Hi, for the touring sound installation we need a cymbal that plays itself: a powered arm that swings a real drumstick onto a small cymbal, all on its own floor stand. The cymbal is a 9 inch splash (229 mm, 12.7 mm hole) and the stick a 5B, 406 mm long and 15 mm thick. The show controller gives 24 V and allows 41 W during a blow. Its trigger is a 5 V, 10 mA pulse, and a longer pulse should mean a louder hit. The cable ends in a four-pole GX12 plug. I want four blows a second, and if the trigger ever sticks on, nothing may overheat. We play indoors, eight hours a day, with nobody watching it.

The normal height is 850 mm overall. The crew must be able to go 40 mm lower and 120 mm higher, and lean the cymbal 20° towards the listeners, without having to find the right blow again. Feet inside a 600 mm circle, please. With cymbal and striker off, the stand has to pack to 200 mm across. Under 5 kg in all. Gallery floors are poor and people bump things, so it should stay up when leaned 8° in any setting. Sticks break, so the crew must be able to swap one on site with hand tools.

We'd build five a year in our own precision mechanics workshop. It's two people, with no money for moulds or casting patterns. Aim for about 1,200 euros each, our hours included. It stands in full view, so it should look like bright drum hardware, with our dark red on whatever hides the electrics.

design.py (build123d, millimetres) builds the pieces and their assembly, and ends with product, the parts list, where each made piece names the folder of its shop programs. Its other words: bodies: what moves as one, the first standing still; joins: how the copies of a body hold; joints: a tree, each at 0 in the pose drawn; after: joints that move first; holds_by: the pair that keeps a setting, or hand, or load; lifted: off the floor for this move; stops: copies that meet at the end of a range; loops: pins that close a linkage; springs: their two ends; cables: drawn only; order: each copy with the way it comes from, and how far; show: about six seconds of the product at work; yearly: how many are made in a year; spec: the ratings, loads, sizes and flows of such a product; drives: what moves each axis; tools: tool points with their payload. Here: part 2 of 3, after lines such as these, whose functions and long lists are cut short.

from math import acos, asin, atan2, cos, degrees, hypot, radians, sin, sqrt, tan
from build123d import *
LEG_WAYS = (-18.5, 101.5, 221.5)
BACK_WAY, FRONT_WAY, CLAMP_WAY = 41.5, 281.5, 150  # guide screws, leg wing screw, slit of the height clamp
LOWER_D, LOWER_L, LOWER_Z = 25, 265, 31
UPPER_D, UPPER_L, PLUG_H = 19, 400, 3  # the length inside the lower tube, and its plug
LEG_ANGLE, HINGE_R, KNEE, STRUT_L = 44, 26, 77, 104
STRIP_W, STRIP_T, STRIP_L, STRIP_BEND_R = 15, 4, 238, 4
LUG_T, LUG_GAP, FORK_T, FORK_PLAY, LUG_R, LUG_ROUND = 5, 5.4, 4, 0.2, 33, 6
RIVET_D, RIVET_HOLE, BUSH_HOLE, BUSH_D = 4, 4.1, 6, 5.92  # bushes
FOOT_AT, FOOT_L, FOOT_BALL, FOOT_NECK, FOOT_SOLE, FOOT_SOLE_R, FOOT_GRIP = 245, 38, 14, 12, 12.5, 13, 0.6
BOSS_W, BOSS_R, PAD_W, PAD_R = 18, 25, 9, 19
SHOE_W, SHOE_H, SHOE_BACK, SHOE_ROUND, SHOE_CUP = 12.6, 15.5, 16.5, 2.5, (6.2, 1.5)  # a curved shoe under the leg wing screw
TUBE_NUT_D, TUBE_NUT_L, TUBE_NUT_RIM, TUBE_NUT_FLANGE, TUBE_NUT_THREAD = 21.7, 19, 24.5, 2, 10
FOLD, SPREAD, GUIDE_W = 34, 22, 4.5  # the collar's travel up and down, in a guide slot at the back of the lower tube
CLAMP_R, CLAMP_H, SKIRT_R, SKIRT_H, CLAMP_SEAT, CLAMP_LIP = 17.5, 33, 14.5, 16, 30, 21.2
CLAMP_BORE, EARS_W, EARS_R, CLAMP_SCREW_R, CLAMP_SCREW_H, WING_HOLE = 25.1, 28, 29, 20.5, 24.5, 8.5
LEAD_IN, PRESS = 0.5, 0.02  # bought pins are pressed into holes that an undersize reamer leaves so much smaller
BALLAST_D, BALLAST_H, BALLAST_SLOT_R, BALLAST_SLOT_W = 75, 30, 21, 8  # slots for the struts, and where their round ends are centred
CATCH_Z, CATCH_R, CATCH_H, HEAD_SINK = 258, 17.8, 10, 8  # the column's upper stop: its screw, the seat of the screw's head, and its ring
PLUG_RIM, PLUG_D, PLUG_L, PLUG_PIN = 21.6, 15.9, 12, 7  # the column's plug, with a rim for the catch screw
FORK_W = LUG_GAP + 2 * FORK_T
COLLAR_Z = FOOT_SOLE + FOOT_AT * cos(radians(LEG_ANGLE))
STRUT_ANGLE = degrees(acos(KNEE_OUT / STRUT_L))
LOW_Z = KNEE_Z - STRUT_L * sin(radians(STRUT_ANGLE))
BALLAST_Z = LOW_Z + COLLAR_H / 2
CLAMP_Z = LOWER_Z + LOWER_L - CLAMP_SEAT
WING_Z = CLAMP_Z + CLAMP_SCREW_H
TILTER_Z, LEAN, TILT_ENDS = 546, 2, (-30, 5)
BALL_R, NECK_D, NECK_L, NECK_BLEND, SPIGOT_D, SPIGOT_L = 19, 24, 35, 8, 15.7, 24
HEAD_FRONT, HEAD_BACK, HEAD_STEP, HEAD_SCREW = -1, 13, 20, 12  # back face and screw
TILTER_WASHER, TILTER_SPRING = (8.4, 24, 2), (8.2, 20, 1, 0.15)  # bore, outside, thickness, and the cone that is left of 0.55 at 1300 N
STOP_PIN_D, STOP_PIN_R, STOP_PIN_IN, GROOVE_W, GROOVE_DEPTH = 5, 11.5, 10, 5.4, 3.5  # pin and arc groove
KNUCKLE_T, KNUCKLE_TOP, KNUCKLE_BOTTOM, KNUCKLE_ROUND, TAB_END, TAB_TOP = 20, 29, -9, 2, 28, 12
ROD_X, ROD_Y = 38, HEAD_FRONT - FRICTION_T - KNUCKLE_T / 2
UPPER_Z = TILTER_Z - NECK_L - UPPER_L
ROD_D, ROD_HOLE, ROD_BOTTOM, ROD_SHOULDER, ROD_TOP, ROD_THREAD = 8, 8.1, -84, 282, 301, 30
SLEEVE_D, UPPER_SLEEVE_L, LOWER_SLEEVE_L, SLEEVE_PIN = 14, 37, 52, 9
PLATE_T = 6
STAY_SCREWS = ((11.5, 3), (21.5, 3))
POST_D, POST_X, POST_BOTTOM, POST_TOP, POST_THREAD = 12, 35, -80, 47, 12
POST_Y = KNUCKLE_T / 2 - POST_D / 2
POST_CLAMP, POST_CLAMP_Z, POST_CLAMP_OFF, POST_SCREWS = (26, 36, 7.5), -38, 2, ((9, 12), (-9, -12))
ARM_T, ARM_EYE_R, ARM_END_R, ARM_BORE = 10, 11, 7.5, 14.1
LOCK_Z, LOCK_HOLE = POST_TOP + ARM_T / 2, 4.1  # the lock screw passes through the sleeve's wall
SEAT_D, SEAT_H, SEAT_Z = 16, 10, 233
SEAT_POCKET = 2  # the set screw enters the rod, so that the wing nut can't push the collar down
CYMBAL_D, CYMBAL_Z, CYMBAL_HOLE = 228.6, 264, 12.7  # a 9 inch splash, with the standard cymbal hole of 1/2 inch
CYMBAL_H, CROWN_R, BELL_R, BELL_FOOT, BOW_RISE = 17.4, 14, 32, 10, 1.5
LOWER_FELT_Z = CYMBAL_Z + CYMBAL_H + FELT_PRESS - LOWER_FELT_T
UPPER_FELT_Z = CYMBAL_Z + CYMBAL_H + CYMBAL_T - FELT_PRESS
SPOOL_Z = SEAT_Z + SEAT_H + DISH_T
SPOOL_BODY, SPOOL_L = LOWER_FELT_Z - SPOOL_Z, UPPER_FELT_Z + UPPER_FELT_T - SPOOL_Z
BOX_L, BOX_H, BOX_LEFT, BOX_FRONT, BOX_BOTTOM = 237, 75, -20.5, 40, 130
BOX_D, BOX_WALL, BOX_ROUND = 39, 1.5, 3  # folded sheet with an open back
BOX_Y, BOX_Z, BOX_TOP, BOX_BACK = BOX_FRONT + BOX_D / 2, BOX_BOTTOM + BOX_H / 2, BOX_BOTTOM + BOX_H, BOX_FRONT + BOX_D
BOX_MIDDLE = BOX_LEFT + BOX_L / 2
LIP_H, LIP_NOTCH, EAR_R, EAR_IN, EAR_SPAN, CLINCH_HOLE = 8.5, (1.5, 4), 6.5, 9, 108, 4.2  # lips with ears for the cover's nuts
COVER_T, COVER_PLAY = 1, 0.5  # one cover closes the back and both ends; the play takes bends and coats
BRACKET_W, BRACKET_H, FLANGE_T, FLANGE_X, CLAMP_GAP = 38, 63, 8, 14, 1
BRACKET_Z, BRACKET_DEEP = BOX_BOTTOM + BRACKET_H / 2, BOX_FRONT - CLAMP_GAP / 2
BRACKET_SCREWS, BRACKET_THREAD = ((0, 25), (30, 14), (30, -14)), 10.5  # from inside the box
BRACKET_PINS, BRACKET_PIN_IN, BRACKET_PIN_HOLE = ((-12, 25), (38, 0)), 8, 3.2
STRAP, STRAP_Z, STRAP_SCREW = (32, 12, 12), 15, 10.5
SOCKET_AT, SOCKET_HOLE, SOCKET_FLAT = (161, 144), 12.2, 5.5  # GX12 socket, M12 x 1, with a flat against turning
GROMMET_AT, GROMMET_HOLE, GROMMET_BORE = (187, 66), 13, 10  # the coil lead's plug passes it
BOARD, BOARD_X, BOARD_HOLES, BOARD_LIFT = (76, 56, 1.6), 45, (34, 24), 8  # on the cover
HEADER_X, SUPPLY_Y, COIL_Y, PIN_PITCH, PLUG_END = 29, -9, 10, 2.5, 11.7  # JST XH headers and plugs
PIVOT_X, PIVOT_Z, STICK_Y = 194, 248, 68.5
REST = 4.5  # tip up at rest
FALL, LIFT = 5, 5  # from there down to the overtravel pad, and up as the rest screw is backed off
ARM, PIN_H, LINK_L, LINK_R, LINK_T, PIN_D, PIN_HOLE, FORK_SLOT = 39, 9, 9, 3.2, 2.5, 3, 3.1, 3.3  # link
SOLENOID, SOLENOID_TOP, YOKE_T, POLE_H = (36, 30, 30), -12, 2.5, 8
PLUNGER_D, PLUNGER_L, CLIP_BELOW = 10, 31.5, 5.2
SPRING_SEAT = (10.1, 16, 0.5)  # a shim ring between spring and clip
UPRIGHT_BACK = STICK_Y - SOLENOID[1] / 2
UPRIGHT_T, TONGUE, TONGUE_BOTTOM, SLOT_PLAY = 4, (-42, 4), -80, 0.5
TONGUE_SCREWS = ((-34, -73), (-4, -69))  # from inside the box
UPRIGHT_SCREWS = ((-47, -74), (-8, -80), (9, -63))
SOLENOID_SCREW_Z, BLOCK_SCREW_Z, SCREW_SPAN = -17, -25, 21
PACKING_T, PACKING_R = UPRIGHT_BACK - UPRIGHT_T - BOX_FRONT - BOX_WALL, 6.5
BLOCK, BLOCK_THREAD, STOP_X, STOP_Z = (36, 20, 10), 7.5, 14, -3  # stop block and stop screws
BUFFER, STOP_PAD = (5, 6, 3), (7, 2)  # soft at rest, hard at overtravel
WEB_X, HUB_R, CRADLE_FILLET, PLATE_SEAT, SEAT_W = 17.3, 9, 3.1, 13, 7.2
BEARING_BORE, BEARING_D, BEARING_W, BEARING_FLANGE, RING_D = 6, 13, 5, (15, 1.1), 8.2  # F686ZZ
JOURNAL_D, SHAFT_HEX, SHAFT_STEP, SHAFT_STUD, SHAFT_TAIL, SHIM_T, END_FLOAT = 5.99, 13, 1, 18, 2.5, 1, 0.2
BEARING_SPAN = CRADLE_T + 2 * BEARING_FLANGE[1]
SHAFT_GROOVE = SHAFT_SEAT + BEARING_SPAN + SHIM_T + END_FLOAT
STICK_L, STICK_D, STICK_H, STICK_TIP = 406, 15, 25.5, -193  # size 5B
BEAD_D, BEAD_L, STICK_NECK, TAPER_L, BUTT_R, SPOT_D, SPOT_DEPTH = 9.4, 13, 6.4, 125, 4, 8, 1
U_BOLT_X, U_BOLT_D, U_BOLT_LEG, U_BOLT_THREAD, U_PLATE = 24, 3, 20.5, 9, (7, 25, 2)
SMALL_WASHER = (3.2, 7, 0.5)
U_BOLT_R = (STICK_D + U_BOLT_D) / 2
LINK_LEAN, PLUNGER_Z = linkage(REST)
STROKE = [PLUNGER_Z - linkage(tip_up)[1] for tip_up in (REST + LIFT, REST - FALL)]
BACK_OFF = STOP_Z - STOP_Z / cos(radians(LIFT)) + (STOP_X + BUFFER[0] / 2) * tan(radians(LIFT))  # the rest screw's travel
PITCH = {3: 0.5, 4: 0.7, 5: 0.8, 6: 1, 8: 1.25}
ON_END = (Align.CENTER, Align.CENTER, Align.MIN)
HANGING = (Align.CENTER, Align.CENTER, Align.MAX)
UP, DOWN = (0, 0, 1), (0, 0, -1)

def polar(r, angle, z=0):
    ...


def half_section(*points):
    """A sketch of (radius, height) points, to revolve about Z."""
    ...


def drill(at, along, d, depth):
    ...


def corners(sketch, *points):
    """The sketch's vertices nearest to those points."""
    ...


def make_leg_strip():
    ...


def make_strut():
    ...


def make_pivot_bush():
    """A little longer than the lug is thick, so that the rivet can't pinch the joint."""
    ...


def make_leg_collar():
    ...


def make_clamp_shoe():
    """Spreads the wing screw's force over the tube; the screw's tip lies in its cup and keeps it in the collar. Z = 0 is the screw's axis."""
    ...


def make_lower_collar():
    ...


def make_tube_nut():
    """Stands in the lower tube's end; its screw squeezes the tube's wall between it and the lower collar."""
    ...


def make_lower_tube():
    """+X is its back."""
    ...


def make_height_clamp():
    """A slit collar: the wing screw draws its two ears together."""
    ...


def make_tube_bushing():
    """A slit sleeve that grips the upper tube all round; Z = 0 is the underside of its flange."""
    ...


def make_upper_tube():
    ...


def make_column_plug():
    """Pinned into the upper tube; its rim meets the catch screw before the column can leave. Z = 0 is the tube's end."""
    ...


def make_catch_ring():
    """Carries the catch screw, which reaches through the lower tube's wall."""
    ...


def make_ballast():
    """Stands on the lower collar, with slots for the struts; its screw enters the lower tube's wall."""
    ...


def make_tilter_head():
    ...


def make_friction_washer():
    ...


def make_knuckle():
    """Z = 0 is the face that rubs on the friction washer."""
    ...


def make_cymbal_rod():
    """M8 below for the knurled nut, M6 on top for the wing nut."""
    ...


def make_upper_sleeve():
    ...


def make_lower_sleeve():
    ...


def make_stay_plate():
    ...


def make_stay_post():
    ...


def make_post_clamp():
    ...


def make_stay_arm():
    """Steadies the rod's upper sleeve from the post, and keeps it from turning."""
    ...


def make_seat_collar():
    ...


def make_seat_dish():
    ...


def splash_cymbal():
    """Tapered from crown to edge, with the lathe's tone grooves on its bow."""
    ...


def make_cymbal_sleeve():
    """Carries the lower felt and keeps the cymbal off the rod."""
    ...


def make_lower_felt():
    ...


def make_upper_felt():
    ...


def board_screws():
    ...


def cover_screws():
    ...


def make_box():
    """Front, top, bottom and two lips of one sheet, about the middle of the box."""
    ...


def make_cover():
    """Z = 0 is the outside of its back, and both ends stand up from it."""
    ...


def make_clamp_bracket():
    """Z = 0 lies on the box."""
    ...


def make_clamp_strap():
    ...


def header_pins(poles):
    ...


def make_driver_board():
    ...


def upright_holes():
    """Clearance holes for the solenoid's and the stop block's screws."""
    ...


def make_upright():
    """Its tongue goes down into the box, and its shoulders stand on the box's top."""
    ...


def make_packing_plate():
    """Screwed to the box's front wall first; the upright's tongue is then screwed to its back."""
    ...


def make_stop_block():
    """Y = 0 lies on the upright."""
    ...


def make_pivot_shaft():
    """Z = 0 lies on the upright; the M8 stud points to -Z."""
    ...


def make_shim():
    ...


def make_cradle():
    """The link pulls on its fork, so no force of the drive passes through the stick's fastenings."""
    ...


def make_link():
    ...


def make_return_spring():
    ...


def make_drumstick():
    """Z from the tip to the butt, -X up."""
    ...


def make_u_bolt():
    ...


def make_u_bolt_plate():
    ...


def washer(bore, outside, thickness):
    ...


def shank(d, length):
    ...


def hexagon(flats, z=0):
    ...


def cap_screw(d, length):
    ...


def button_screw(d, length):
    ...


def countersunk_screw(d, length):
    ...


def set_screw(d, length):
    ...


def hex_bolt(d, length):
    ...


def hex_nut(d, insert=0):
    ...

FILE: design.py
def wings(d):
    """The head of DIN 315 and DIN 316."""
    with BuildPart() as head:
        Cone(d, 0.8 * d, 1.3 * d, align=ON_END)
        with BuildSketch(Plane.XZ) as wing:
            Polygon((0.6 * d, 0.2 * d), (0.8 * d, 0.2 * d), (2.7 * d, 1.9 * d), (2.15 * d, 2.65 * d), (1.35 * d, 2.55 * d), (0.6 * d, 1.3 * d), align=None)
            fillet([v for v in wing.vertices() if v.Y > 1.5 * d], 0.45 * d)
            mirror(about=Plane.YZ)
        extrude(amount=0.2 * d, both=True)
    return head.part


def wing_nut(d):
    with BuildPart() as nut:
        add(wings(d))
        Hole(d / 2)
    return nut.part


def wing_screw(d, length):
    with BuildPart() as screw:
        add(wings(d))
        revolve(shank(d, length), Axis.Z)
    return screw.part


def knurled_nut():
    """DIN 466 M8, the high form."""
    with BuildPart() as nut:
        revolve(half_section((4, 0), (8, 0), (8, 12), (14.4, 12), (15, 12.6), (15, 17.4), (14.4, 18), (4, 18)), Axis.Z)
        with BuildSketch(Plane.XY.offset(12)):
            with PolarLocations(15.1, 48):
                Rectangle(0.8, 0.8, rotation=45)
        extrude(amount=6, mode=Mode.SUBTRACT)
    return nut.part


def disc_spring(bore, outside, thickness, cone):
    with BuildPart() as disc:
        revolve(half_section((outside / 2, 0), (outside / 2, thickness), (bore / 2, thickness + cone), (bore / 2, cone)), Axis.Z)
    return disc.part


def clinch_nut():
    with BuildPart() as nut:
        revolve(half_section((1.5, -0.9), (CLINCH_HOLE / 2, -0.9), (CLINCH_HOLE / 2, 0), (3.15, 0), (3.15, 1.5), (1.5, 1.5)), Axis.Z)
    return nut.part


def rivet(grip):
    r, h = 0.875 * RIVET_D, 0.6 * RIVET_D
    with BuildPart() as pin:
        with BuildSketch(Plane.XZ):
            with BuildLine():
                Polyline((r, 0), (RIVET_D / 2, 0), (RIVET_D / 2, -grip), (r, -grip))
                TangentArc((0, -grip - h), (r, -grip), tangent=(1, 0))
                Line((0, -grip - h), (0, h))
                TangentArc((0, h), (r, 0), tangent=(1, 0))
            make_face()
        revolve(axis=Axis.Z)
    return pin.part


def dowel(d, length):
    with BuildPart() as pin:
        Cylinder(d / 2, length, align=ON_END)
        chamfer(pin.edges().filter_by(GeomType.CIRCLE), 0.1 * d)
    return pin.part


def e_clip(groove, outside, thickness):
    with BuildPart() as clip:
        with BuildSketch():
            Circle(outside / 2)
            Circle(groove / 2, mode=Mode.SUBTRACT)
            Polygon((0, -0.38 * groove), (outside, -0.55 * groove), (outside, 0.55 * groove), (0, 0.38 * groove), align=None, mode=Mode.SUBTRACT)
        extrude(amount=thickness)
    return clip.part


def buffer():
    with BuildPart() as pad:
        Cone(BUFFER[0] / 2, BUFFER[1] / 2, BUFFER[2], align=HANGING)
    return pad.part


def overtravel_pad():
    with BuildPart() as pad:
        Cylinder(STOP_PAD[0] / 2, STOP_PAD[1], align=HANGING)
    return pad.part


def stand_foot():
    """Pushed over both strips of a leg, which comes from -X; its toe is square to the broad, flat sole."""
    with BuildPart() as foot:
        with BuildSketch() as section:
            with BuildLine():
                Polyline((FOOT_BALL, 0), (-FOOT_L, 0), (-FOOT_L, FOOT_NECK), (12 - FOOT_L, FOOT_NECK), (0, FOOT_BALL))
                RadiusArc((0, FOOT_BALL), (FOOT_BALL, 0), FOOT_BALL)
            make_face()
            fillet(corners(section, (-FOOT_L, FOOT_NECK)), 1.5)
        revolve(axis=Axis.X)
        down = Vector(polar(1, -LEG_ANGLE))
        with Locations(Plane((0, 0, 0), z_dir=down)):
            Cylinder(FOOT_SOLE_R, FOOT_BALL, align=ON_END)
        split(bisect_by=Plane(down * FOOT_SOLE, z_dir=down), keep=Keep.BOTTOM)
        chamfer(foot.edges().filter_by(GeomType.CIRCLE).sort_by_distance(down * 10 * FOOT_SOLE)[0], 1)
        with Locations([(STRIP_L - FOOT_AT, 0, way * (LUG_GAP + STRIP_T) / 2) for way in (-1, 1)]):
            Box(FOOT_L, STRIP_W - FOOT_GRIP, STRIP_T, align=(Align.MAX, Align.CENTER, Align.CENTER), mode=Mode.SUBTRACT)
    return foot.part


def bearing_outer_ring():
    """Z = 0 is the flange's outer face."""
    with BuildPart() as ring:
        (flange, lip), bore, r = BEARING_FLANGE, RING_D / 2 + 0.05, BEARING_D / 2
        revolve(half_section((bore, 0.3), (r - 1, 0.3), (r - 1, 0), (flange / 2, 0), (flange / 2, lip), (r, lip), (r, BEARING_W), (r - 1, BEARING_W), (r - 1, BEARING_W - 0.3), (bore, BEARING_W - 0.3)), Axis.Z)
    return ring.part


def solenoid_frame():
    """The steel yoke with its pole; Z = 0 is its underside."""
    x, y, z = SOLENOID
    with BuildPart() as frame:
        with BuildSketch(Plane.YZ):
            with Locations((0, z / 2)):
                RectangleRounded(y, z, 2)
                Rectangle(y - 2 * YOKE_T, z - 2 * YOKE_T, mode=Mode.SUBTRACT)
        extrude(amount=x / 2, both=True)
        Cylinder(PLUNGER_D / 2, POLE_H, align=ON_END)
        drill((0, 0, z), DOWN, PLUNGER_D + 0.1, YOKE_T)
        for way in (-1, 1):
            drill((way * SCREW_SPAN / 2, -y / 2, z + SOLENOID_SCREW_Z - SOLENOID_TOP), (0, 1, 0), 4, YOKE_T)
    return frame.part


def solenoid_coil():
    bottom, top, bore = YOKE_T, SOLENOID[2] - YOKE_T, PLUNGER_D / 2 + 0.05
    with BuildPart() as coil:
        revolve(half_section((bore, bottom), (12.3, bottom), (12.3, bottom + 1), (11.8, bottom + 1), (11.8, top - 1), (12.3, top - 1), (12.3, top), (bore, top)), Axis.Z)
        with Locations((13, -3, 6), (13, 3, 6)):  # terminals of its two leads
            Box(6, 2.5, 0.6)
    return coil.part


def solenoid_plunger():
    """Z = 0 is the pin of its fork."""
    with BuildPart() as plunger:
        r, top = PLUNGER_D / 2, 0.95 - CLIP_BELOW
        revolve(half_section((0, -PLUNGER_L), (r - LEAD_IN, -PLUNGER_L), (r, LEAD_IN - PLUNGER_L), (r, -CLIP_BELOW - 0.05), (3.5, -CLIP_BELOW - 0.05), (3.5, top - 0.05),
                             (r, top - 0.05), (r, LINK_R - LEAD_IN), (r - LEAD_IN, LINK_R), (0, LINK_R)), Axis.Z)
        with Locations((0, 0, -LINK_R - 0.5)):
            Box(2 * PLUNGER_D, FORK_SLOT, PLUNGER_D, align=ON_END, mode=Mode.SUBTRACT)
        drill((0, -r, 0), (0, 1, 0), PIN_D - PRESS, PLUNGER_D)
    return plunger.part


def hex_spacer():
    with BuildPart() as spacer:
        extrude(hexagon(5.5), BOARD_LIFT)
        Hole(1.5)
    return spacer.part


def grommet():
    """Z = 0 is the panel's outer face."""
    with BuildPart() as ring:
        r, bore = GROMMET_HOLE / 2, GROMMET_BORE / 2
        revolve(half_section((bore, 1.5), (bore, -BOX_WALL - 1.5), (r + 0.8, -BOX_WALL - 1.5), (r + 1.5, -BOX_WALL), (r, -BOX_WALL), (r, 0), (r + 1.5, 0), (r + 0.8, 1.5)), Axis.Z)
    return ring.part


SOCKET_PINS = ((-1.8, -1.8), (1.8, -1.8), (1.8, 1.8), (-1.8, 1.8))


def panel_socket():
    """Put in from inside with its lead on, and held by a nut outside; Z = 0 is the panel's outer face."""
    with BuildPart() as socket:
        revolve(half_section((0, -8), (5, -8), (5, -4), (7.5, -4), (7.5, -BOX_WALL), (6, -BOX_WALL), (6, 8), (4.6, 8), (4.6, 3), (0, 3)), Axis.Z)
        with Locations((0, SOCKET_FLAT - 0.1, -BOX_WALL)):
            Box(SOCKET_HOLE, 2, SOCKET_HOLE, align=(Align.CENTER, Align.MIN, Align.MIN), mode=Mode.SUBTRACT)
        with Locations([(x, y, -8) for x, y in SOCKET_PINS]):
            Cylinder(0.8, 4, align=HANGING)
    return socket.part


def socket_nut():
    with BuildPart() as nut:
        extrude(hexagon(15), 3)
        Hole(6)
    return nut.part


def angled_plug():
    """Screwed onto the socket by its coupling ring; the cable leaves toward -Y."""
    with BuildPart() as plug:
        revolve(half_section((0, 2.5), (4.5, 2.5), (4.5, 7), (6, 7), (6, 2.3), (7, 2.3), (7.5, 2.8), (7.5, 10.5), (7, 11), (6, 11), (6, 13), (6.5, 13), (6.5, 26), (5, 27.5), (0, 27.5)), Axis.Z)
        with Locations(Plane((0, 0, 20), z_dir=(0, -1, 0))):
            Cylinder(5.5, 9, align=ON_END)
            Cone(5.4, 4, 14, align=ON_END)
    return plug.part


def board_header(poles):
    """Side entry, the mouth toward +X; the origin is the middle of its row of pins on the board."""
    width = (poles - 1) * PIN_PITCH + 4.9
    with BuildPart() as header:
        with Locations((2.2, 0, 0)):
            Box(7, width, 6.1, align=(Align.MIN, Align.CENTER, Align.MIN))
        with Locations((4, 0, 0.9)):
            Box(5.2, width - 1.7, 4.2, align=(Align.MIN, Align.CENTER, Align.MIN), mode=Mode.SUBTRACT)
            Box(5.2, 2, 5.2, align=(Align.MIN, Align.CENTER, Align.MIN), mode=Mode.SUBTRACT)  # keyway
        with Locations([(0, y, 3.7) for y in header_pins(poles)]):
            Box(0.64, 0.64, 7, align=HANGING)
            Box(2.3, 0.64, 0.64, align=(Align.MIN, Align.CENTER, Align.MAX))
    return header.part


def lead_plug(poles):
    with BuildPart() as plug:
        with Locations((4, 0, 0.9)):
            Box(7.7, (poles - 1) * PIN_PITCH + 3.2 + 2 * PRESS, 4.2, align=(Align.MIN, Align.CENTER, Align.MIN))
            Box(7.7, 2, 5, align=(Align.MIN, Align.CENTER, Align.MIN))  # key
    return plug.part


# ================================================================ places
FACING, AWAY, FLIPPED = Rot(90, 0, 0), Rot(-90, 0, 0), Rot(180, 0, 0)  # Z toward the viewer, away from him, down
TILTER = Pos(0, 0, TILTER_Z)
HEAD = TILTER * Rot(0, -LEAN, 0) * Pos(ROD_X, ROD_Y, 0)
PIVOT = HEAD * Pos(PIVOT_X, STICK_Y, PIVOT_Z)
ROCKER = PIVOT * Rot(0, REST, 0)
LEGS = [Rot(0, 0, way) * Pos(HINGE_R, 0, COLLAR_Z) * Rot(0, 90 - LEG_ANGLE, 0) * FACING for way in LEG_WAYS]
STRUTS = [Rot(0, 0, way) * Pos(HINGE_R, 0, LOW_Z) * Rot(0, -STRUT_ANGLE, 0) * FACING for way in LEG_WAYS]
LEG_PINS = [leg * Pos(s, 0, 0) for leg in LEGS for s in (0, KNEE)]
BOARD_TOP = HEAD * Pos(BOARD_X, BOX_BACK - BOARD_LIFT - BOARD[2], BOX_Z) * FACING
SOCKET = HEAD * Pos(SOCKET_AT[0], BOX_FRONT, SOCKET_AT[1]) * FACING
CABLE_PLUG = SOCKET * Pos(0, 0, 1)
CLAMP = Rot(0, 0, CLAMP_WAY) * Pos(0, 0, CLAMP_Z)
COIL = PIVOT * Pos(-ARM, 0, SOLENOID_TOP - SOLENOID[2])
PLUNGER = PIVOT * Pos(-ARM, 0, PLUNGER_Z)


def radial(way, r, z):
    """On the column, with Z pointing outward and X down."""
    return Rot(0, 0, way) * Pos(r, 0, z) * Rot(0, 90, 0)


def front(x, y, z):
    return HEAD * Pos(x, y, z) * FACING


def back(x, y, z):
    return HEAD * Pos(x, y, z) * AWAY


def point(place, x=0, y=0, z=0):
    return [round(v, 4) for v in (place * Pos(x, y, z)).position]


def aim(place, x, y, z):
    return [round(v, 6) for v in (place * Pos(x, y, z)).position - place.position]


if __name__ == "__main__":
    strip, strut, bush, foot = make_leg_strip(), make_strut(), make_pivot_bush(), stand_foot()
    leg_rivet, strut_rivet = rivet(LUG_GAP + 2 * STRIP_T), rivet(FORK_W)
    collar, strap, u_bolt, u_plate = make_seat_collar(), make_clamp_strap(), make_u_bolt(), make_u_bolt_plate()
    outer_ring, inner_ring = bearing_outer_ring(), washer(BEARING_BORE, RING_D, BEARING_W)
    bearings = [ROCKER * side * Pos(0, 0, -BEARING_SPAN / 2) for side in (AWAY, FACING)]
    stops = [PIVOT * Pos(x, 0, 0) * Rot(0, 0, 30) for x in (STOP_X, -STOP_X)]
    straps = [front(0, -CLAMP_GAP / 2, BRACKET_Z + z) for z in (-STRAP_Z, STRAP_Z)]
    u_plates = [ROCKER * Pos(x, 0, PLATE_SEAT - U_PLATE[2]) for x in (-U_BOLT_X, U_BOLT_X)]
    u_nuts = [place * Pos(0, y, 0) * FLIPPED for place in u_plates for y in (-U_BOLT_R, U_BOLT_R)]
    spot_face, small = ROCKER * Pos(-ARM, 0, STICK_H + STICK_D / 2 - SPOT_DEPTH), SMALL_WASHER[2]
    tilter_face = front(-ROD_X, -KNUCKLE_T / 2, 0)
    post_clamp = front(POST_X, POST_Y - POST_CLAMP_OFF, POST_CLAMP_Z)
    upright_face = front(PIVOT_X, UPRIGHT_BACK - UPRIGHT_T, PIVOT_Z)
    bracket = front(0, BOX_FRONT, BRACKET_Z)
    assembly = Compound(children=[
        Rot(0, 0, BACK_WAY) * Pos(0, 0, LOWER_Z) * make_lower_tube(),  # Lower tube-1
        Rot(0, 0, LEG_WAYS[0]) * Pos(0, 0, LOW_Z) * make_lower_collar(),  # Lower collar-1
        Rot(0, 0, LEG_WAYS[0]) * Pos(0, 0, BALLAST_Z) * make_ballast(),  # Ballast-1
        radial(BACK_WAY, PAD_R, BALLAST_Z + BALLAST_H / 2) * button_screw(4, 8),  # Ballast screw-1
        Rot(0, 0, BACK_WAY) * Pos(0, 0, CATCH_Z - CATCH_H / 2) * make_catch_ring(),  # Catch ring-1
        radial(BACK_WAY + 180, CATCH_R, CATCH_Z) * button_screw(4, 8),  # Catch screw-1
        Rot(0, 0, LEG_WAYS[0]) * Pos(0, 0, COLLAR_Z) * make_leg_collar(),  # Leg collar-1
        Rot(0, 0, BACK_WAY) * Pos(0, 0, LOWER_Z) * make_tube_nut(),  # Tube nut-1
        radial(BACK_WAY, PAD_R, LOW_Z) * button_screw(5, 16),  # Tube screw-1
        radial(BACK_WAY, PAD_R, COLLAR_Z) * button_screw(4, 8),  # Guide screw-1
        Rot(0, 0, FRONT_WAY) * Pos(0, 0, COLLAR_Z) * make_clamp_shoe(),  # Clamp shoe-1
        radial(FRONT_WAY, SHOE_BACK - SHOE_CUP[1] + 12, COLLAR_Z) * wing_screw(6, 12),  # Leg wing screw-1
        *[leg * side * Pos(0, 0, LUG_GAP / 2) * strip for leg in LEGS for side in (Pos(), FLIPPED)],  # Leg strip
        *[place * Pos(0, 0, -LUG_T / 2) * strut for place in STRUTS],  # Strut
        *[place * Pos(0, 0, -LUG_GAP / 2) * bush for place in LEG_PINS + STRUTS],  # Pivot bush
        *[place * Pos(0, 0, LUG_GAP / 2 + STRIP_T) * leg_rivet for place in LEG_PINS],  # Leg rivet
        *[place * Pos(0, 0, FORK_W / 2) * strut_rivet for place in STRUTS],  # Strut rivet
        *[leg * Pos(FOOT_AT, 0, 0) * foot for leg in LEGS],  # Foot
        CLAMP * make_height_clamp(),  # Height clamp-1
        CLAMP * Pos(0, 0, CLAMP_H) * make_tube_bushing(),  # Tube bushing-1
        CLAMP * Pos(CLAMP_SCREW_R, EARS_W / 2, CLAMP_SCREW_H) * AWAY * Rot(0, 0, -40) * wing_screw(8, 30),  # Height wing screw-1
        Pos(0, 0, UPPER_Z) * make_upper_tube(),  # Upper tube-1
        Pos(0, 0, UPPER_Z) * make_column_plug(),  # Column plug-1
        Pos(0, 9, UPPER_Z + PLUG_PIN) * FACING * dowel(PIN_D, 18),  # Plug pin-1
        TILTER * make_tilter_head(),  # Tilter head-1
        radial(90, UPPER_D / 2, TILTER_Z - NECK_L - HEAD_SCREW) * button_screw(5, 16),  # Tube screw-2
        TILTER * Pos(0, HEAD_BACK, 0) * AWAY * hex_bolt(8, 50),  # Tilter bolt-1
        TILTER * Pos(0, HEAD_FRONT + STOP_PIN_IN, STOP_PIN_R) * FACING * dowel(STOP_PIN_D, 14),  # Tilter stop pin-1
        TILTER * Pos(0, HEAD_FRONT, 0) * FACING * make_friction_washer(),  # Friction washer-1
        front(-ROD_X, KNUCKLE_T / 2, 0) * make_knuckle(),  # Knuckle-1
        tilter_face * washer(*TILTER_WASHER),  # Tilter washer-1
        tilter_face * Pos(0, 0, TILTER_WASHER[2]) * disc_spring(*TILTER_SPRING),  # Tilter spring-1
        tilter_face * Pos(0, 0, TILTER_WASHER[2] + sum(TILTER_SPRING[2:])) * Rot(0, 0, -50) * wing_nut(8),  # Tilter wing nut-1
        HEAD * make_cymbal_rod(),  # Cymbal rod-1
        HEAD * Pos(0, 0, KNUCKLE_TOP) * make_upper_sleeve(),  # Upper sleeve-1
        front(0, 6, KNUCKLE_TOP + SLEEVE_PIN) * dowel(PIN_D, 12),  # Sleeve pin-1
        HEAD * Pos(0, 0, KNUCKLE_BOTTOM - LOWER_SLEEVE_L) * make_lower_sleeve(),  # Lower sleeve-1
        HEAD * Pos(0, 0, KNUCKLE_BOTTOM - LOWER_SLEEVE_L) * FLIPPED * knurled_nut(),  # Knurled nut-1
        front(0, KNUCKLE_T / 2 + PLATE_T, 0) * make_stay_plate(),  # Stay plate-1
        *[front(x, -KNUCKLE_T / 2, z) * cap_screw(4, 25) for x, z in STAY_SCREWS],  # Stay screw
        HEAD * Pos(POST_X, POST_Y, POST_BOTTOM) * make_stay_post(),  # Stay post-1
        post_clamp * make_post_clamp(),  # Post clamp-1
        *[post_clamp * Pos(x, y, POST_CLAMP[2]) * cap_screw(4, 20) for x, y in POST_SCREWS],  # Post clamp screw
        HEAD * Pos(0, 0, POST_TOP) * make_stay_arm(),  # Stay arm-1
        HEAD * Pos(POST_X, POST_Y, POST_TOP + ARM_T) * countersunk_screw(5, 20),  # Arm screw-1
        HEAD * Pos(-ROD_D / 2 - 12, 0, LOCK_Z) * Rot(0, -90, 0) * cap_screw(4, 12),  # Arm lock screw-1
        HEAD * Pos(0, 0, BOX_BOTTOM) * Rot(0, 0, 180) * collar,  # Memory collar-1
        front(0, -SEAT_D / 2, BOX_BOTTOM + SEAT_H / 2) * set_screw(4, 4),  # Memory screw-1
        HEAD * Pos(0, 0, SEAT_Z) * collar,  # Seat collar-1
        back(0, ROD_D / 2 - SEAT_POCKET + 6, SEAT_Z + SEAT_H / 2) * set_screw(4, 6),  # Seat set screw-1
        HEAD * Pos(0, 0, SEAT_Z + SEAT_H) * make_seat_dish(),  # Seat dish-1
        HEAD * Pos(0, 0, SPOOL_Z) * make_cymbal_sleeve(),  # Cymbal sleeve-1
        HEAD * Pos(0, 0, LOWER_FELT_Z) * make_lower_felt(),  # Lower felt-1
        HEAD * Pos(0, 0, CYMBAL_Z) * splash_cymbal(),  # Cymbal-1
        HEAD * Pos(0, 0, UPPER_FELT_Z) * make_upper_felt(),  # Upper felt-1
        HEAD * Pos(0, 0, SPOOL_Z + SPOOL_L) * washer(6.4, 25, 1.5),  # Cymbal washer-1
        HEAD * Pos(0, 0, SPOOL_Z + SPOOL_L + 1.5) * wing_nut(6),  # Cymbal wing nut-1
        HEAD * Pos(BOX_MIDDLE, BOX_Y, BOX_Z) * make_box(),  # Box-1
        *[front(x, BOX_BACK - BOX_WALL, z) * clinch_nut() for x, z in cover_screws()],  # Cover nut
        front(BOX_MIDDLE, BOX_BACK + COVER_T, BOX_Z) * make_cover(),  # Cover-1
        *[back(x, BOX_BACK + COVER_T, z) * button_screw(3, 6) for x, z in cover_screws()],  # Cover screw
        bracket * make_clamp_bracket(),  # Clamp bracket-1
        *[bracket * Pos(x, y, BRACKET_PIN_IN) * FLIPPED * dowel(PIN_D, 10) for x, y in BRACKET_PINS],  # Bracket pin
        *[bracket * Pos(x, y, -BOX_WALL) * FLIPPED * button_screw(5, 10) for x, y in BRACKET_SCREWS],  # Bracket screw
        *[place * strap for place in straps],  # Clamp strap
        *[place * Pos(x, 0, STRAP[2]) * cap_screw(5, 20) for place in straps for x in (-STRAP_SCREW, STRAP_SCREW)],  # Strap screw
        BOARD_TOP * Pos(0, 0, -BOARD[2]) * make_driver_board(),  # Driver board-1
        *[front(x, BOX_BACK, z) * hex_spacer() for x, z in board_screws()],  # Board spacer
        *[BOARD_TOP * Pos(x - BOARD_X, z - BOX_Z, 0) * button_screw(3, 5) for x, z in board_screws()],  # Board screw
        *[back(x, BOX_BACK + COVER_T, z) * button_screw(3, 5) for x, z in board_screws()],  # Spacer screw
        BOARD_TOP * Pos(HEADER_X, SUPPLY_Y, 0) * board_header(4),  # Supply header-1
        BOARD_TOP * Pos(HEADER_X, SUPPLY_Y, 0) * lead_plug(4),  # Supply lead plug-1
        BOARD_TOP * Pos(HEADER_X, COIL_Y, 0) * board_header(2),  # Coil header-1
        BOARD_TOP * Pos(HEADER_X, COIL_Y, 0) * lead_plug(2),  # Coil lead plug-1
        HEAD * Pos(*GROMMET_AT, BOX_TOP) * grommet(),  # Grommet-1
        SOCKET * panel_socket(),  # Socket-1
        SOCKET * socket_nut(),  # Socket nut-1
        CABLE_PLUG * angled_plug(),  # Cable plug-1
        front(PIVOT_X, UPRIGHT_BACK, PIVOT_Z) * make_upright(),  # Upright-1
        upright_face * make_packing_plate(),  # Packing plate-1
        *[upright_face * Pos(x, y, PACKING_T + BOX_WALL) * button_screw(4, 8) for x, y in UPRIGHT_SCREWS],  # Upright screw
        *[upright_face * Pos(x, y, -UPRIGHT_T) * FLIPPED * button_screw(4, 10) for x, y in TONGUE_SCREWS],  # Tongue screw
        back(PIVOT_X, UPRIGHT_BACK, PIVOT_Z) * make_pivot_shaft(),  # Pivot shaft-1
        upright_face * washer(8.4, 24, 2),  # Pivot washer-1
        upright_face * Pos(0, 0, 2) * hex_nut(8, 2.4),  # Pivot nut-1
        back(PIVOT_X, STICK_Y + BEARING_SPAN / 2, PIVOT_Z) * make_shim(),  # Shim-1
        back(PIVOT_X, UPRIGHT_BACK + SHAFT_GROOVE + 0.05, PIVOT_Z) * e_clip(5, 11, 0.7),  # Shaft clip-1
        HEAD * Pos(PIVOT_X, UPRIGHT_BACK, PIVOT_Z + BLOCK_SCREW_Z) * make_stop_block(),  # Stop block-1
        *[upright_face * Pos(x, y, 0) * button_screw(4, 10) for x, y in upright_holes()[2:]],  # Block screw
        *[place * Pos(0, 0, STOP_Z - pad - 2.8) * hex_bolt(4, 20) for place, pad in zip(stops, (BUFFER[2], STOP_PAD[1]))],  # Stop screw
        *[place * Pos(0, 0, BLOCK_SCREW_Z + BLOCK[2] / 2) * hex_nut(4) for place in stops],  # Stop nut
        stops[0] * Pos(0, 0, STOP_Z - BUFFER[2]) * FLIPPED * buffer(),  # Buffer-1
        stops[1] * Pos(0, 0, STOP_Z) * overtravel_pad(),  # Overtravel pad-1
        COIL * solenoid_frame(),  # Solenoid frame-1
        COIL * solenoid_coil(),  # Solenoid coil-1
        *[upright_face * Pos(x, y, 0) * button_screw(4, 8) for x, y in upright_holes()[:2]],  # Solenoid screw
        PLUNGER * solenoid_plunger(),  # Solenoid plunger-1
        PLUNGER * Pos(0, 0, -CLIP_BELOW) * Rot(0, 0, 90) * e_clip(7, 14, 0.9),  # Plunger clip-1
        PLUNGER * Pos(0, 0, -CLIP_BELOW) * FLIPPED * washer(*SPRING_SEAT),  # Spring seat-1
        PIVOT * Pos(-ARM, 0, SOLENOID_TOP) * make_return_spring(),  # Return spring-1
        PLUNGER * Rot(0, LINK_LEAN, 0) * FACING * make_link(),  # Link-1
        *[place * Pos(0, PLUNGER_D / 2, 0) * FACING * dowel(PIN_D, 10) for place in (PLUNGER, ROCKER * Pos(-ARM, 0, PIN_H))],  # Link pin
        ROCKER * FACING * make_cradle(),  # Cradle-1
        *[place * outer_ring for place in bearings],  # Bearing outer ring
        *[place * inner_ring for place in bearings],  # Bearing inner ring
        ROCKER * Pos(STICK_TIP, 0, STICK_H) * Rot(0, 90, 0) * make_drumstick(),  # Drumstick-1
        spot_face * washer(*SMALL_WASHER),  # Fork washer-1
        spot_face * Pos(0, 0, 2 * small) * cap_screw(3, 20),  # Fork screw-1
        *[ROCKER * Pos(x, 0, STICK_H) * u_bolt for x in (-U_BOLT_X, U_BOLT_X)],  # U-bolt
        *[place * u_plate for place in u_plates],  # U-bolt plate
        *[place * washer(*SMALL_WASHER) for place in (*u_nuts, spot_face * Pos(0, 0, small))],  # Wave washer
        *[place * Pos(0, 0, small) * Rot(0, 0, 30) * hex_nut(3, 1.6) for place in u_nuts],  # U-bolt nut
    ])


# ================================================================ the product
def copies(name, *numbers):
    return [f"{name}-{n}" for n in numbers]


def one(*names):
    return [f"{name}-1" for name in names]


def made(folder, material, finish, **more):
    return {"folder": folder, "material": material, "finish": finish, **more}


def thread(male, d, pitch, start, end):
    return {"male": male, "d": d, "pitch": pitch, "from": list(start), "to": list(end)}


def put(names, place, direction, travel):
    return {"put": [names] if isinstance(names, str) else names, "from": aim(place, *direction), "travel": travel}


def cable(d, finish, *stations):
    """Each station: body, place, point, and perhaps the cable's direction there."""
    return {"d": d, "finish": finish, "through": [[body, point(place, *at), *(aim(place, *v) for v in along)] for body, place, at, *along in stations]}


def slack(z, outward=False):
    """A lead's fold at that height of the board, as far as its plug: with it the cover comes off 100 mm still plugged in."""
    x = HEADER_X + PLUG_END
    fold = [((x + 54, z, 9), LEFT), ((x + 34, z, 23), LEFT), ((x + 10, z, 23), LEFT), ((x + 5, z, 18), DOWN), ((x + 10, z, 13), RIGHT),
            ((x + 34, z, 13), RIGHT), ((x + 39, z, 8), DOWN), ((x + 34, z, 3), LEFT), ((x, z, 3), LEFT)]
    return [("box", BOARD_TOP, at, tuple(-v for v in to) if outward else to) for at, to in (fold[::-1] if outward else fold)]


def blows(setting, rest, count):
    """The stick falls from its rest, rebounds, and the cymbal sways on its felts."""
    beat = (({"strike": HIT, "sway.tilt": 0}, 0.12), ({"strike": rest, "sway.tilt": 2.5}, 0.18), ({"sway.tilt": -1.5}, 0.18), ({"sway.tilt": 0}, 0.12))
    return [{"move": {**setting, **move}, "seconds": seconds} for _ in range(count) for move, seconds in beat]


WORLD = Pos()
LEFT, RIGHT, NEAR, FAR = (-1, 0, 0), (1, 0, 0), (0, -1, 0), (0, 1, 0)
STEEL, TURNED, ALUMINIUM, BRASS, ACETAL, STAINLESS = "mild steel S235", "free-cutting steel 11SMnPb30", "aluminium 6061-T6", "brass C360", "acetal (POM)", "stainless steel 304"
SHEET, PHENOLIC = "aluminium 5052-H32", "phenolic laminate"
TOUGH = "alloy steel 42CrMo4"  # bought quenched and tempered
RED, BLACK = "#7a1410 paint", "black anodised"
SOLENOID_NAME = "open-frame pull solenoid 24 V 14 ohm, 36 x 30 x 30, 10 mm stroke, with thermal cut-out and 300 mm leads"
BEARING_NAME = "flanged ball bearing F686ZZ 6x13x5"
HEIGHT_DOWN, HEIGHT_UP = LOWER_Z + TUBE_NUT_L + PLUG_H - UPPER_Z, CATCH_Z - 2 - UPPER_Z  # the catch screw is an M4
BOX_DOWN, BOX_UP, COLLAR_DOWN = -10, SEAT_Z - BOX_BOTTOM - BRACKET_H, KNUCKLE_TOP + UPPER_SLEEVE_L - BOX_BOTTOM
HIT, SWAY = 3.6, 4.5  # the swing at which the tip lands; the cymbal then gives way on its felts until the cradle meets its pad
REST_OUT = -360 * BACK_OFF / PITCH[4]  # the rest screw backed off: the tip's gap grows from 12 to 29 mm
FULL_SWING = {"rest screw": REST_OUT, "sway.tilt": SWAY}
AS_SET = {"height.slide": 0, "tilt": 0, "box.turn": 0, "rest screw": 0}
RESET = {"height.slide": 70, "tilt": -10, "box.turn": -25, "rest screw": REST_OUT}

leg_steps = [step for k, (leg, low) in enumerate(zip(LEGS, STRUTS)) for step in (
    {"group": f"strut {k + 1}", "steps": [{"put": [f"Strut-{k + 1}"]}, put(copies("Pivot bush", 2 * k + 2, k + 7), low, UP, 15)]},
    put(f"@strut {k + 1}", WORLD, polar(1, LEG_WAYS[k]), 40),
    put(f"Strut rivet-{k + 1}", low, UP, 25),
    put(f"Pivot bush-{2 * k + 1}", leg, UP, 12),
    *({"put": [f"Leg strip-{2 * k + n}"], "path": [aim(leg, 0, 0, side), aim(leg, 0, 30, 0)]} for n, side in ((1, 3), (2, -3))),
    put(copies("Leg rivet", 2 * k + 1, 2 * k + 2), leg, UP, 20),
    put(f"Foot-{k + 1}", leg, RIGHT, 45))]

product = {
    "name": "Cymbal striker on a tripod",
    "yearly": 5,
    "pieces": {
        "Lower tube": made("lower_tube", STEEL, "chrome"),
        "Upper tube": made("upper_tube", STEEL, "chrome"),
        "Lower collar": made("lower_collar", BRASS, "chrome"),
        "Leg collar": made("leg_collar", BRASS, "chrome"),
        "Tube nut": made("tube_nut", TURNED, "zinc steel"),
        "Column plug": made("column_plug", TURNED, "zinc steel"),
        "Catch ring": made("catch_ring", BRASS, "chrome"),
        "Ballast": made("ballast", STEEL, "chrome"),
        "Clamp shoe": made("clamp_shoe", BRASS, "brass"),
        "Leg strip": made("leg_strip", STEEL, "chrome"),
        "Strut": made("strut", STEEL, "chrome"),
        "Pivot bush": made("pivot_bush", BRASS, "brass"),
        "Height clamp": made("height_clamp", BRASS, "chrome"),
        "Tube bushing": made("tube_bushing", ACETAL, "black plastic"),
        "Tilter head": made("tilter_head", ALUMINIUM, "chrome"),
        "Friction washer": made("friction_washer", PHENOLIC, "black plastic"),
        "Knuckle": made("knuckle", ALUMINIUM, "chrome"),
        "Cymbal rod": made("cymbal_rod", TURNED, "chrome"),
        "Upper sleeve": made("upper_sleeve", TURNED, "blackened steel"),
        "Lower sleeve": made("lower_sleeve", TURNED, "blackened steel"),
        "Stay plate": made("stay_plate", ALUMINIUM, BLACK),
        "Stay post": made("stay_post", ALUMINIUM, BLACK),
        "Post clamp": made("post_clamp", ALUMINIUM, BLACK),
        "Stay arm": made("stay_arm", TURNED, "blackened steel"),
        "Seat collar": made("seat_collar", TURNED, "blackened steel"),
        "Memory collar": made("seat_collar", TURNED, "blackened steel"),
        "Seat dish": made("seat_dish", "steel DC01", "blackened steel"),
        "Cymbal sleeve": made("cymbal_sleeve", ACETAL, "black plastic"),
        "Lower felt": made("lower_felt", "felt", "black felt"),
        "Upper felt": made("upper_felt", "felt", "black felt"),
        "Box": made("box", SHEET, RED),
        "Cover": made("cover", SHEET, RED),
        "Clamp bracket": made("clamp_bracket", ALUMINIUM, BLACK),
        "Clamp strap": made("clamp_strap", ALUMINIUM, BLACK),
        "Driver board": made("driver_board", "FR4", "green"),

        "Upright": made("upright", ALUMINIUM, BLACK),
        "Packing plate": made("packing_plate", ALUMINIUM, "aluminium"),
        "Pivot shaft": made("pivot_shaft", TOUGH, "blackened steel", threads=[thread(True, 8, 1.25, (0, 0, -SHAFT_STUD), (0, 0, -4))]),
        "Shim": made("shim", "brass C260", "brass"),
        "Stop block": made("stop_block", ALUMINIUM, BLACK),
        "Cradle": made("cradle", ALUMINIUM, BLACK),
        "Link": made("link", ACETAL, "black plastic"),
        "Return spring": made("return_spring", "spring steel", "blackened steel"),
        "Drumstick": made("drumstick", "ash", "ash"),
        "U-bolt": made("u_bolt", STAINLESS, "stainless steel", threads=[thread(True, 3, 0.5, (0, y, -U_BOLT_LEG), (0, y, U_BOLT_THREAD - U_BOLT_LEG)) for y in (-U_BOLT_R, U_BOLT_R)]),
        "U-bolt plate": made("u_bolt_plate", STAINLESS, "stainless steel"),
        "Cymbal": {"bought": "9 inch splash cymbal, hammered and lathed B20 bronze, silver finish", "material": "bronze", "finish": "nickel silver"},
        "Foot": {"bought": "rubber foot for double-braced drum stands", "material": "rubber", "finish": "black rubber"},
        "Plug pin": {"bought": "ISO2338 3x18"},
        "Ballast screw": {"bought": "ISO7380 M4x8", "finish": "zinc steel"},
        "Catch screw": {"bought": "ISO7380 M4x8", "finish": "zinc steel"},
        "Leg rivet": {"bought": "RIVET 4x13.4"},
        "Strut rivet": {"bought": "RIVET 4x13.4"},
        "Tube screw": {"bought": "ISO7380 M5x16", "finish": "zinc steel"},
        "Guide screw": {"bought": "ISO7380 M4x8", "finish": "zinc steel"},
        "Leg wing screw": {"bought": "wing screw DIN 316 M6x12", "material": "steel", "finish": "chrome", "threads": [thread(True, 6, 1, (0, 0, 0), (0, 0, -12))]},
        "Height wing screw": {"bought": "wing screw DIN 316 M8x30", "material": "steel", "finish": "chrome", "threads": [thread(True, 8, 1.25, (0, 0, 0), (0, 0, -30))]},
        "Tilter bolt": {"bought": "ISO4017 M8x50"},
        "Tilter stop pin": {"bought": "hardened dowel pin ISO 8734 5x14", "material": "steel", "finish": "steel"},
        "Tilter washer": {"bought": "large washer ISO 7093 M8", "material": "steel", "finish": "zinc steel"},
        "Tilter spring": {"bought": "disc spring DIN 2093 20 x 8.2 x 1, free height 1.55", "material": "spring steel", "finish": "zinc steel"},
        "Tilter wing nut": {"bought": "DIN315 M8", "finish": "chrome"},
        "Sleeve pin": {"bought": "ISO2338 3x12"},
        "Knurled nut": {"bought": "high knurled nut DIN 466 M8", "material": "steel", "finish": "zinc steel", "threads": [thread(False, 8, 1.25, (0, 0, 0), (0, 0, 18))]},
        "Stay screw": {"bought": "ISO4762 M4x25"},
        "Post clamp screw": {"bought": "ISO4762 M4x20"},
        "Arm screw": {"bought": "ISO10642 M5x20", "finish": "blackened steel"},
        "Arm lock screw": {"bought": "ISO4762 M4x12", "finish": "blackened steel"},
        "Seat set screw": {"bought": "ISO4026 M4x6"},
        "Memory screw": {"bought": "ISO4026 M4x4"},
        "Cymbal washer": {"bought": "penny washer 6.4 x 25 x 1.5", "material": "steel", "finish": "chrome"},
        "Cymbal wing nut": {"bought": "DIN315 M6", "finish": "chrome"},
        "Cover nut": {"bought": "CLINCH M3"},
        "Cover screw": {"bought": "ISO7380 M3x6"},
        "Bracket pin": {"bought": "ISO2338 3x10"},
        "Bracket screw": {"bought": "ISO7380 M5x10", "finish": "blackened steel"},
        "Strap screw": {"bought": "ISO4762 M5x20"},
        "Board spacer": {"bought": "hexagon spacer M3 x 8, tapped through", "material": "brass", "finish": "brass", "threads": [thread(False, 3, 0.5, (0, 0, 0), (0, 0, BOARD_LIFT))]},
        "Board screw": {"bought": "ISO7380 M3x5"},
        "Spacer screw": {"bought": "ISO7380 M3x5"},
        "Supply header": {"bought": "JST S4B-XH-A header, 4 poles, 3 A", "material": "PA6", "finish": "white plastic", "grams": 0.5},
        "Supply lead plug": {"bought": "JST XHP-4 plug, 4 poles, 3 A", "material": "PA6", "finish": "white plastic", "grams": 0.4},
        "Coil header": {"bought": "JST S2B-XH-A header, 2 poles, 3 A", "material": "PA6", "finish": "white plastic", "grams": 0.3},
        "Coil lead plug": {"bought": "JST XHP-2 plug, 2 poles, 3 A", "material": "PA6", "finish": "white plastic", "grams": 0.2},
        "Grommet": {"bought": "rubber grommet 10 x 13 x 1.5", "material": "rubber", "finish": "black rubber"},
        "Socket": {"bought": "GX12 panel socket for rear mounting, 4 poles, 24 V 5 A", "material": "zinc", "finish": "nickel", "grams": 6,
                   "threads": [thread(True, 12, 1, (0, 0, -BOX_WALL), (0, 0, 8))]},
        "Socket nut": {"bought": "panel nut M12 x 1", "material": "brass", "finish": "nickel", "threads": [thread(False, 12, 1, (0, 0, 0), (0, 0, 3))]},
        "Cable plug": {"bought": "GX12 angled cable plug, 4 poles, 24 V 5 A", "material": "zinc", "finish": "nickel", "grams": 14, "threads": [thread(False, 12, 1, (0, 0, 2.3), (0, 0, 7))]},
        "Upright screw": {"bought": "ISO7380 M4x8", "finish": "zinc steel"},
        "Tongue screw": {"bought": "ISO7380 M4x10"},
        "Pivot washer": {"bought": "large washer ISO 7093 M8", "material": "steel", "finish": "zinc steel"},
        "Pivot nut": {"bought": "ISO7040 M8"},
        "Shaft clip": {"bought": "DIN6799 5"},
        "Block screw": {"bought": "ISO7380 M4x10", "finish": "blackened steel"},
        "Stop screw": {"bought": "ISO4017 M4x20"},
        "Stop nut": {"bought": "ISO4032 M4"},
        "Buffer": {"bought": "FOOT 6x3"},
        "Overtravel pad": {"bought": "polyurethane disc 7 x 2, 90 Shore A", "material": "TPU", "finish": "black rubber"},
        "Solenoid frame": {"bought": SOLENOID_NAME, "material": "steel", "finish": "blackened steel", "grams": 80,
                           "threads": [thread(False, 4, 0.7, (x, -SOLENOID[1] / 2, SOLENOID[2] + SOLENOID_SCREW_Z - SOLENOID_TOP), (x, YOKE_T - SOLENOID[1] / 2, SOLENOID[2] + SOLENOID_SCREW_Z - SOLENOID_TOP))
                                       for x in (-SCREW_SPAN / 2, SCREW_SPAN / 2)]},
        "Solenoid coil": {"bought": SOLENOID_NAME, "material": "copper", "finish": "black plastic", "grams": 48},
        "Solenoid plunger": {"bought": SOLENOID_NAME, "material": "steel", "finish": "blackened steel", "grams": 19},
        "Solenoid screw": {"bought": "ISO7380 M4x8", "finish": "zinc steel"},
        "Plunger clip": {"bought": "DIN6799 7"},
        "Spring seat": {"bought": "shim ring DIN 988 10 x 16 x 0.5", "material": "steel", "finish": "blackened steel"},
        "Link pin": {"bought": "ISO2338 3x10"},
        "Bearing outer ring": {"bought": BEARING_NAME, "material": "steel", "finish": "steel", "grams": 2},
        "Bearing inner ring": {"bought": BEARING_NAME, "material": "steel", "finish": "steel", "grams": 1},
        "Fork washer": {"bought": "ISO7089 M3"},
        "Fork screw": {"bought": "ISO4762 M3x20", "finish": "zinc steel"},
        "Wave washer": {"bought": "DIN137 M3"},  # they follow the stick's wood as it dries and settles
        "U-bolt nut": {"bought": "ISO10511 M3"},
    },
    "bodies": {
        "frame": one("Lower tube"),
        "leg collar": one("Leg collar", "Guide screw", "Clamp shoe", "Leg wing screw"),
        **{f"leg {k}": [*(c for name in ("Leg strip", "Leg rivet", "Pivot bush") for c in copies(name, 2 * k - 1, 2 * k)), f"Foot-{k}"] for k in (1, 2, 3)},
        **{f"strut {k}": [f"Strut-{k}"] for k in (1, 2, 3)},
        "column": one("Upper tube", "Column plug", "Plug pin", "Tilter head", "Tilter bolt", "Tilter stop pin", "Friction washer", "Tilter washer", "Tilter spring", "Tilter wing nut") + ["Tube screw-2"],
        "rod": one("Knuckle", "Cymbal rod", "Upper sleeve", "Sleeve pin", "Lower sleeve", "Knurled nut", "Stay plate", "Stay post", "Post clamp", "Stay arm", "Arm screw", "Arm lock screw",
                   "Seat collar", "Seat set screw", "Seat dish", "Cymbal sleeve", "Lower felt", "Upper felt", "Cymbal washer", "Cymbal wing nut")
               + copies("Stay screw", 1, 2) + copies("Post clamp screw", 1, 2),
        "cymbal": one("Cymbal"),
        "memory collar": one("Memory collar", "Memory screw"),
        "box": one("Box", "Cover", "Clamp bracket", "Driver board", "Supply header", "Supply lead plug", "Coil header", "Coil lead plug", "Grommet", "Socket", "Socket nut", "Cable plug", "Upright",
                   "Packing plate", "Pivot shaft", "Pivot washer", "Pivot nut", "Shim", "Shaft clip", "Stop block", "Overtravel pad", "Solenoid frame", "Solenoid coil", "Return spring") + ["Stop screw-2"]
               + [c for name in ("Bracket pin", "Clamp strap", "Tongue screw", "Block screw", "Stop nut", "Solenoid screw", "Bearing inner ring") for c in copies(name, 1, 2)]
               + [c for name in ("Bracket screw", "Upright screw") for c in copies(name, 1, 2, 3)]
               + [c for name in ("Strap screw", "Board spacer", "Board screw", "Spacer screw") for c in copies(name, 1, 2, 3, 4)]
               + [c for name in ("Cover nut", "Cover screw") for c in copies(name, *range(1, 7))],
        "rest screw": one("Stop screw", "Buffer"),
        "stick": one("Cradle", "Drumstick", "Fork washer", "Fork screw") + ["Link pin-2"] + copies("U-bolt nut", 1, 2, 3, 4) + copies("Wave washer", *range(1, 6))
                 + [c for name in ("Bearing outer ring", "U-bolt", "U-bolt plate") for c in copies(name, 1, 2)],
        "plunger": one("Solenoid plunger", "Plunger clip", "Spring seat", "Link pin"),
        "link": one("Link"),
    },
    # The catch screw, the ballast screw and the screws of box and striker that have no lock nut are set with medium thread locker; only their threads are listed
    "joins": [
        *([f"Foot-{(k + 1) // 2}", f"Leg strip-{k}", "press"] for k in range(1, 7)),
        ["Height clamp-1", "Lower tube-1", "clamp"],
        ["Tube bushing-1", "Height clamp-1", "snap"],
        ["Plug pin-1", "Column plug-1", "press"],
        ["Plug pin-1", "Upper tube-1", "press"],
        ["Tilter stop pin-1", "Tilter head-1", "press"],
        ["Sleeve pin-1", "Upper sleeve-1", "press"],
        ["Sleeve pin-1", "Cymbal rod-1", "press"],
        ["Supply header-1", "Driver board-1", "solder"],
        ["Coil header-1", "Driver board-1", "solder"],
        ["Supply lead plug-1", "Supply header-1", "press"],  # both plugs are held by their friction locks and pull out by hand
        ["Coil lead plug-1", "Coil header-1", "press"],
        *([f"Cover nut-{k}", "Box-1", "press"] for k in range(1, 7)),
        *([f"Bracket pin-{k}", "Clamp bracket-1", "press"] for k in (1, 2)),
        ["Buffer-1", "Stop screw-1", "glue"],
        ["Overtravel pad-1", "Stop screw-2", "glue"],
        *([f"Bearing outer ring-{k}", "Cradle-1", "press"] for k in (1, 2)),
        ["Link pin-1", "Solenoid plunger-1", "press"],
        ["Link pin-2", "Cradle-1", "press"],
    ],
    # As drawn the stand tips at about 13 degrees. At full height, with the box between two legs, the ballast leaves 9.
    "joints": [
        {"name": "fold", "type": "slide", "on": "frame", "moves": "leg collar", "at": [0, 0, COLLAR_Z], "axis": UP, "range": [-SPREAD, FOLD], "lifted": True, "holds_by": ["Clamp shoe-1", "Lower tube-1"]},
        *({"name": f"leg {k}", "type": "hinge", "on": "leg collar", "moves": f"leg {k}", "at": point(place), "axis": aim(place, *UP)} for k, place in enumerate(LEGS, 1)),
        *({"name": f"strut {k}", "type": "hinge", "on": "frame", "moves": f"strut {k}", "at": point(place), "axis": aim(place, *UP)} for k, place in enumerate(STRUTS, 1)),
        {"name": "height", "type": "turn-slide", "on": "frame", "moves": "column", "at": [0, 0, WING_Z], "axis": UP, "range": [HEIGHT_DOWN, HEIGHT_UP],
         "holds_by": ["Tube bushing-1", "Upper tube-1"]},
        {"name": "tilt", "type": "hinge", "on": "column", "moves": "rod", "at": point(TILTER), "axis": FAR, "range": [end + LEAN for end in TILT_ENDS], "holds_by": ["Friction washer-1", "Knuckle-1"]},
        {"name": "sway", "type": "ball", "on": "rod", "moves": "cymbal", "at": point(HEAD, z=CYMBAL_Z + CYMBAL_H), "axis": aim(HEAD, *UP), "range": [-SWAY, SWAY], "holds_by": ["Upper felt-1", "Cymbal-1"]},
        {"name": "memory collar", "type": "turn-slide", "on": "rod", "moves": "memory collar", "at": point(HEAD, z=BOX_BOTTOM), "axis": aim(HEAD, *UP), "range": [COLLAR_DOWN, BOX_UP],
         "after": {"box.slide": BOX_UP}, "holds_by": ["Memory screw-1", "Cymbal rod-1"]},
        {"name": "box", "type": "turn-slide", "on": "rod", "moves": "box", "at": point(HEAD, z=BRACKET_Z), "axis": aim(HEAD, *UP), "range": [BOX_DOWN, BOX_UP],
         "after": {"memory collar.slide": BOX_DOWN}, "holds_by": ["Clamp strap-1", "Cymbal rod-1"]},  # both straps clamp
        {"name": "rest screw", "type": "screw", "on": "box", "moves": "rest screw", "at": point(PIVOT, STOP_X, 0, BLOCK_SCREW_Z), "axis": aim(HEAD, *UP), "pitch": PITCH[4], "range": [REST_OUT, 0],
         "holds_by": ["Stop nut-1", "Stop screw-1"]},
        {"name": "strike", "type": "hinge", "on": "box", "moves": "stick", "at": point(PIVOT), "axis": NEAR, "range": [-LIFT, FALL], "after": FULL_SWING},
        {"name": "plunger", "type": "slide", "on": "box", "moves": "plunger", "at": point(PLUNGER), "axis": aim(HEAD, *DOWN), "range": STROKE, "after": FULL_SWING},
        {"name": "link", "type": "hinge", "on": "plunger", "moves": "link", "at": point(PLUNGER), "axis": NEAR},
    ],
    "loops": [
        *({"between": [f"strut {k}", f"leg {k}"], "at": point(place, KNEE), "axis": aim(place, *UP)} for k, place in enumerate(LEGS, 1)),
        {"between": ["link", "stick"], "at": point(ROCKER, -ARM, 0, PIN_H), "axis": NEAR},
    ],
    "stops": [
        {"joint": "fold", "at": -SPREAD, "between": ["Guide screw-1", "Lower tube-1"]},
        {"joint": "fold", "at": FOLD, "between": ["Guide screw-1", "Lower tube-1"]},
        {"joint": "height.slide", "at": HEIGHT_DOWN, "between": ["Column plug-1", "Tube nut-1"]},
        {"joint": "height.slide", "at": HEIGHT_UP, "between": ["Column plug-1", "Catch screw-1"]},
        *({"joint": "tilt", "at": end + LEAN, "between": ["Knuckle-1", "Tilter stop pin-1"]} for end in TILT_ENDS),
        {"joint": "memory collar.slide", "at": COLLAR_DOWN, "between": ["Memory collar-1", "Upper sleeve-1"]},
        {"joint": "strike", "at": -LIFT, "between": ["Cradle-1", "Buffer-1"]},
        {"joint": "strike", "at": FALL, "between": ["Cradle-1", "Overtravel pad-1"]},
    ],
    "springs": [{"copy": "Return spring-1", "from": ["box", point(PIVOT, -ARM, 0, SOLENOID_TOP)], "to": ["plunger", point(PLUNGER, z=-CLIP_BELOW - SPRING_SEAT[2])]}],
    # The solenoid pulls 7 N at the rest gap of 5.5 mm and 15 N at the 3 mm that is left when the tip lands, on an arm of 39 mm. These are pulse ratings, at 25% duty at most;
    # it only lowers the tip, and the spring lifts it. It works through plunger and link, and is listed on the joint that it moves
    "drives": [{"joint": "strike", "by": ["Solenoid frame-1", "Solenoid plunger-1"], "rated": 0.27, "peak": 0.58, "speed": 400}],
    "tools": [{"on": "Drumstick-1", "at": point(ROCKER, STICK_TIP, 0, STICK_H), "payload_kg": 0}],
    # Rail 24 V, 3 A: from the controller's adapter through its latching stop switch, the cable, socket pins 1 and 2, J1 and the 0.8 A slow fuse F1 in its holder.
    # Rail 12 V, 20 mA: from regulator U1 on the driver board, for the pulse limiter and the gate.
    # Solenoid, 1.7 A for 8 to 43 ms: switched by MOSFET Q1, through J2 and the red and black coil leads; D1 and D2 take its current when Q1 opens.
    # Trigger, 5 V, 10 mA: from the controller through the cable, socket pins 3 and 4 and J1 to optocoupler U2; timer U3 ends any pulse after 43 ms, or sooner as its trimmer is set, down to 20 ms,
    # and then stays shut for three times the pulse or more, which holds the coil to 25% duty.
    "cables": [
        cable(6, "black rubber", ("box", CABLE_PLUG, (0, -14, 20), NEAR), ("box", WORLD, (202, 8, 635)), ("frame", WORLD, (197, 8, 575)), ("frame", WORLD, (181, 20, 500)),
              ("frame", WORLD, (168, 38, 426)), ("frame", WORLD, (138, 48, 376)), ("frame", WORLD, (108, 90, 318)), ("frame", WORLD, (166, 150, 260)), ("frame", WORLD, (208, 196, 176)),
              ("frame", WORLD, (221, 232, 93)), ("frame", WORLD, (203, 270, 30)), ("frame", WORLD, (170, 318, 3), (-0.4, 1, 0)), ("frame", WORLD, (162, 380, 3), FAR)),
        *(cable(1.4, colour, ("box", SOCKET, (x, y, -12), DOWN), *slack(SUPPLY_Y + pin))
          for colour, (x, y), pin in zip(("red plastic", "black plastic", "white plastic", "blue plastic"), SOCKET_PINS, header_pins(4))),
        *(cable(1.4, colour, *slack(COIL_Y + pin, outward=True), ("box", HEAD, (GROMMET_AT[0], GROMMET_AT[1] + side, BOX_TOP - 12), UP),
                ("box", HEAD, (GROMMET_AT[0], GROMMET_AT[1] + side, BOX_TOP + 1), UP), ("box", COIL, (16, 3 * side, 6), LEFT))
          for colour, pin, side in zip(("red plastic", "black plastic"), header_pins(2), (-1, 1))),
    ],
    "order": [
        {"put": ["Lower tube-1"]},
        put("Leg collar-1", WORLD, UP, 130),
        put("Guide screw-1", WORLD, polar(1, BACK_WAY), 15),
        put("Clamp shoe-1", WORLD, UP, 20),
        put("Leg wing screw-1", WORLD, polar(1, FRONT_WAY), 20),
        put("Ballast-1", WORLD, DOWN, 60),
        put("Ballast screw-1", WORLD, polar(1, BACK_WAY), 35),
        put("Lower collar-1", WORLD, DOWN, 30),
        put("Tube nut-1", WORLD, DOWN, 25),
        put("Tube screw-1", WORLD, polar(1, BACK_WAY), 20),
        *leg_steps,
        put("Catch ring-1", WORLD, UP, 50),
        {"group": "column", "steps": [{"put": ["Upper tube-1"]}, put("Column plug-1", WORLD, DOWN, 20), put("Plug pin-1", WORLD, NEAR, 25)]},
        put("@column", WORLD, UP, 210),
        put("Catch screw-1", WORLD, polar(1, BACK_WAY + 180), 15),
        {"group": "clamp", "steps": [{"put": ["Height clamp-1"]}, put("Tube bushing-1", WORLD, UP, 45)]},
        put("@clamp", WORLD, UP, 260),
        put("Height wing screw-1", CLAMP, FAR, 35),
        {"group": "tilter", "steps": [{"put": ["Tilter head-1"]}, put("Tilter stop pin-1", WORLD, NEAR, 15), put("Tilter bolt-1", WORLD, FAR, 55), put("Friction washer-1", WORLD, NEAR, 45)]},
        put("@tilter", WORLD, UP, 35),
        put("Tube screw-2", WORLD, FAR, 20),
        {"group": "rod", "steps": [{"put": ["Cymbal rod-1"]}, put("Upper sleeve-1", HEAD, DOWN, 160), put("Sleeve pin-1", HEAD, NEAR, 20)]},
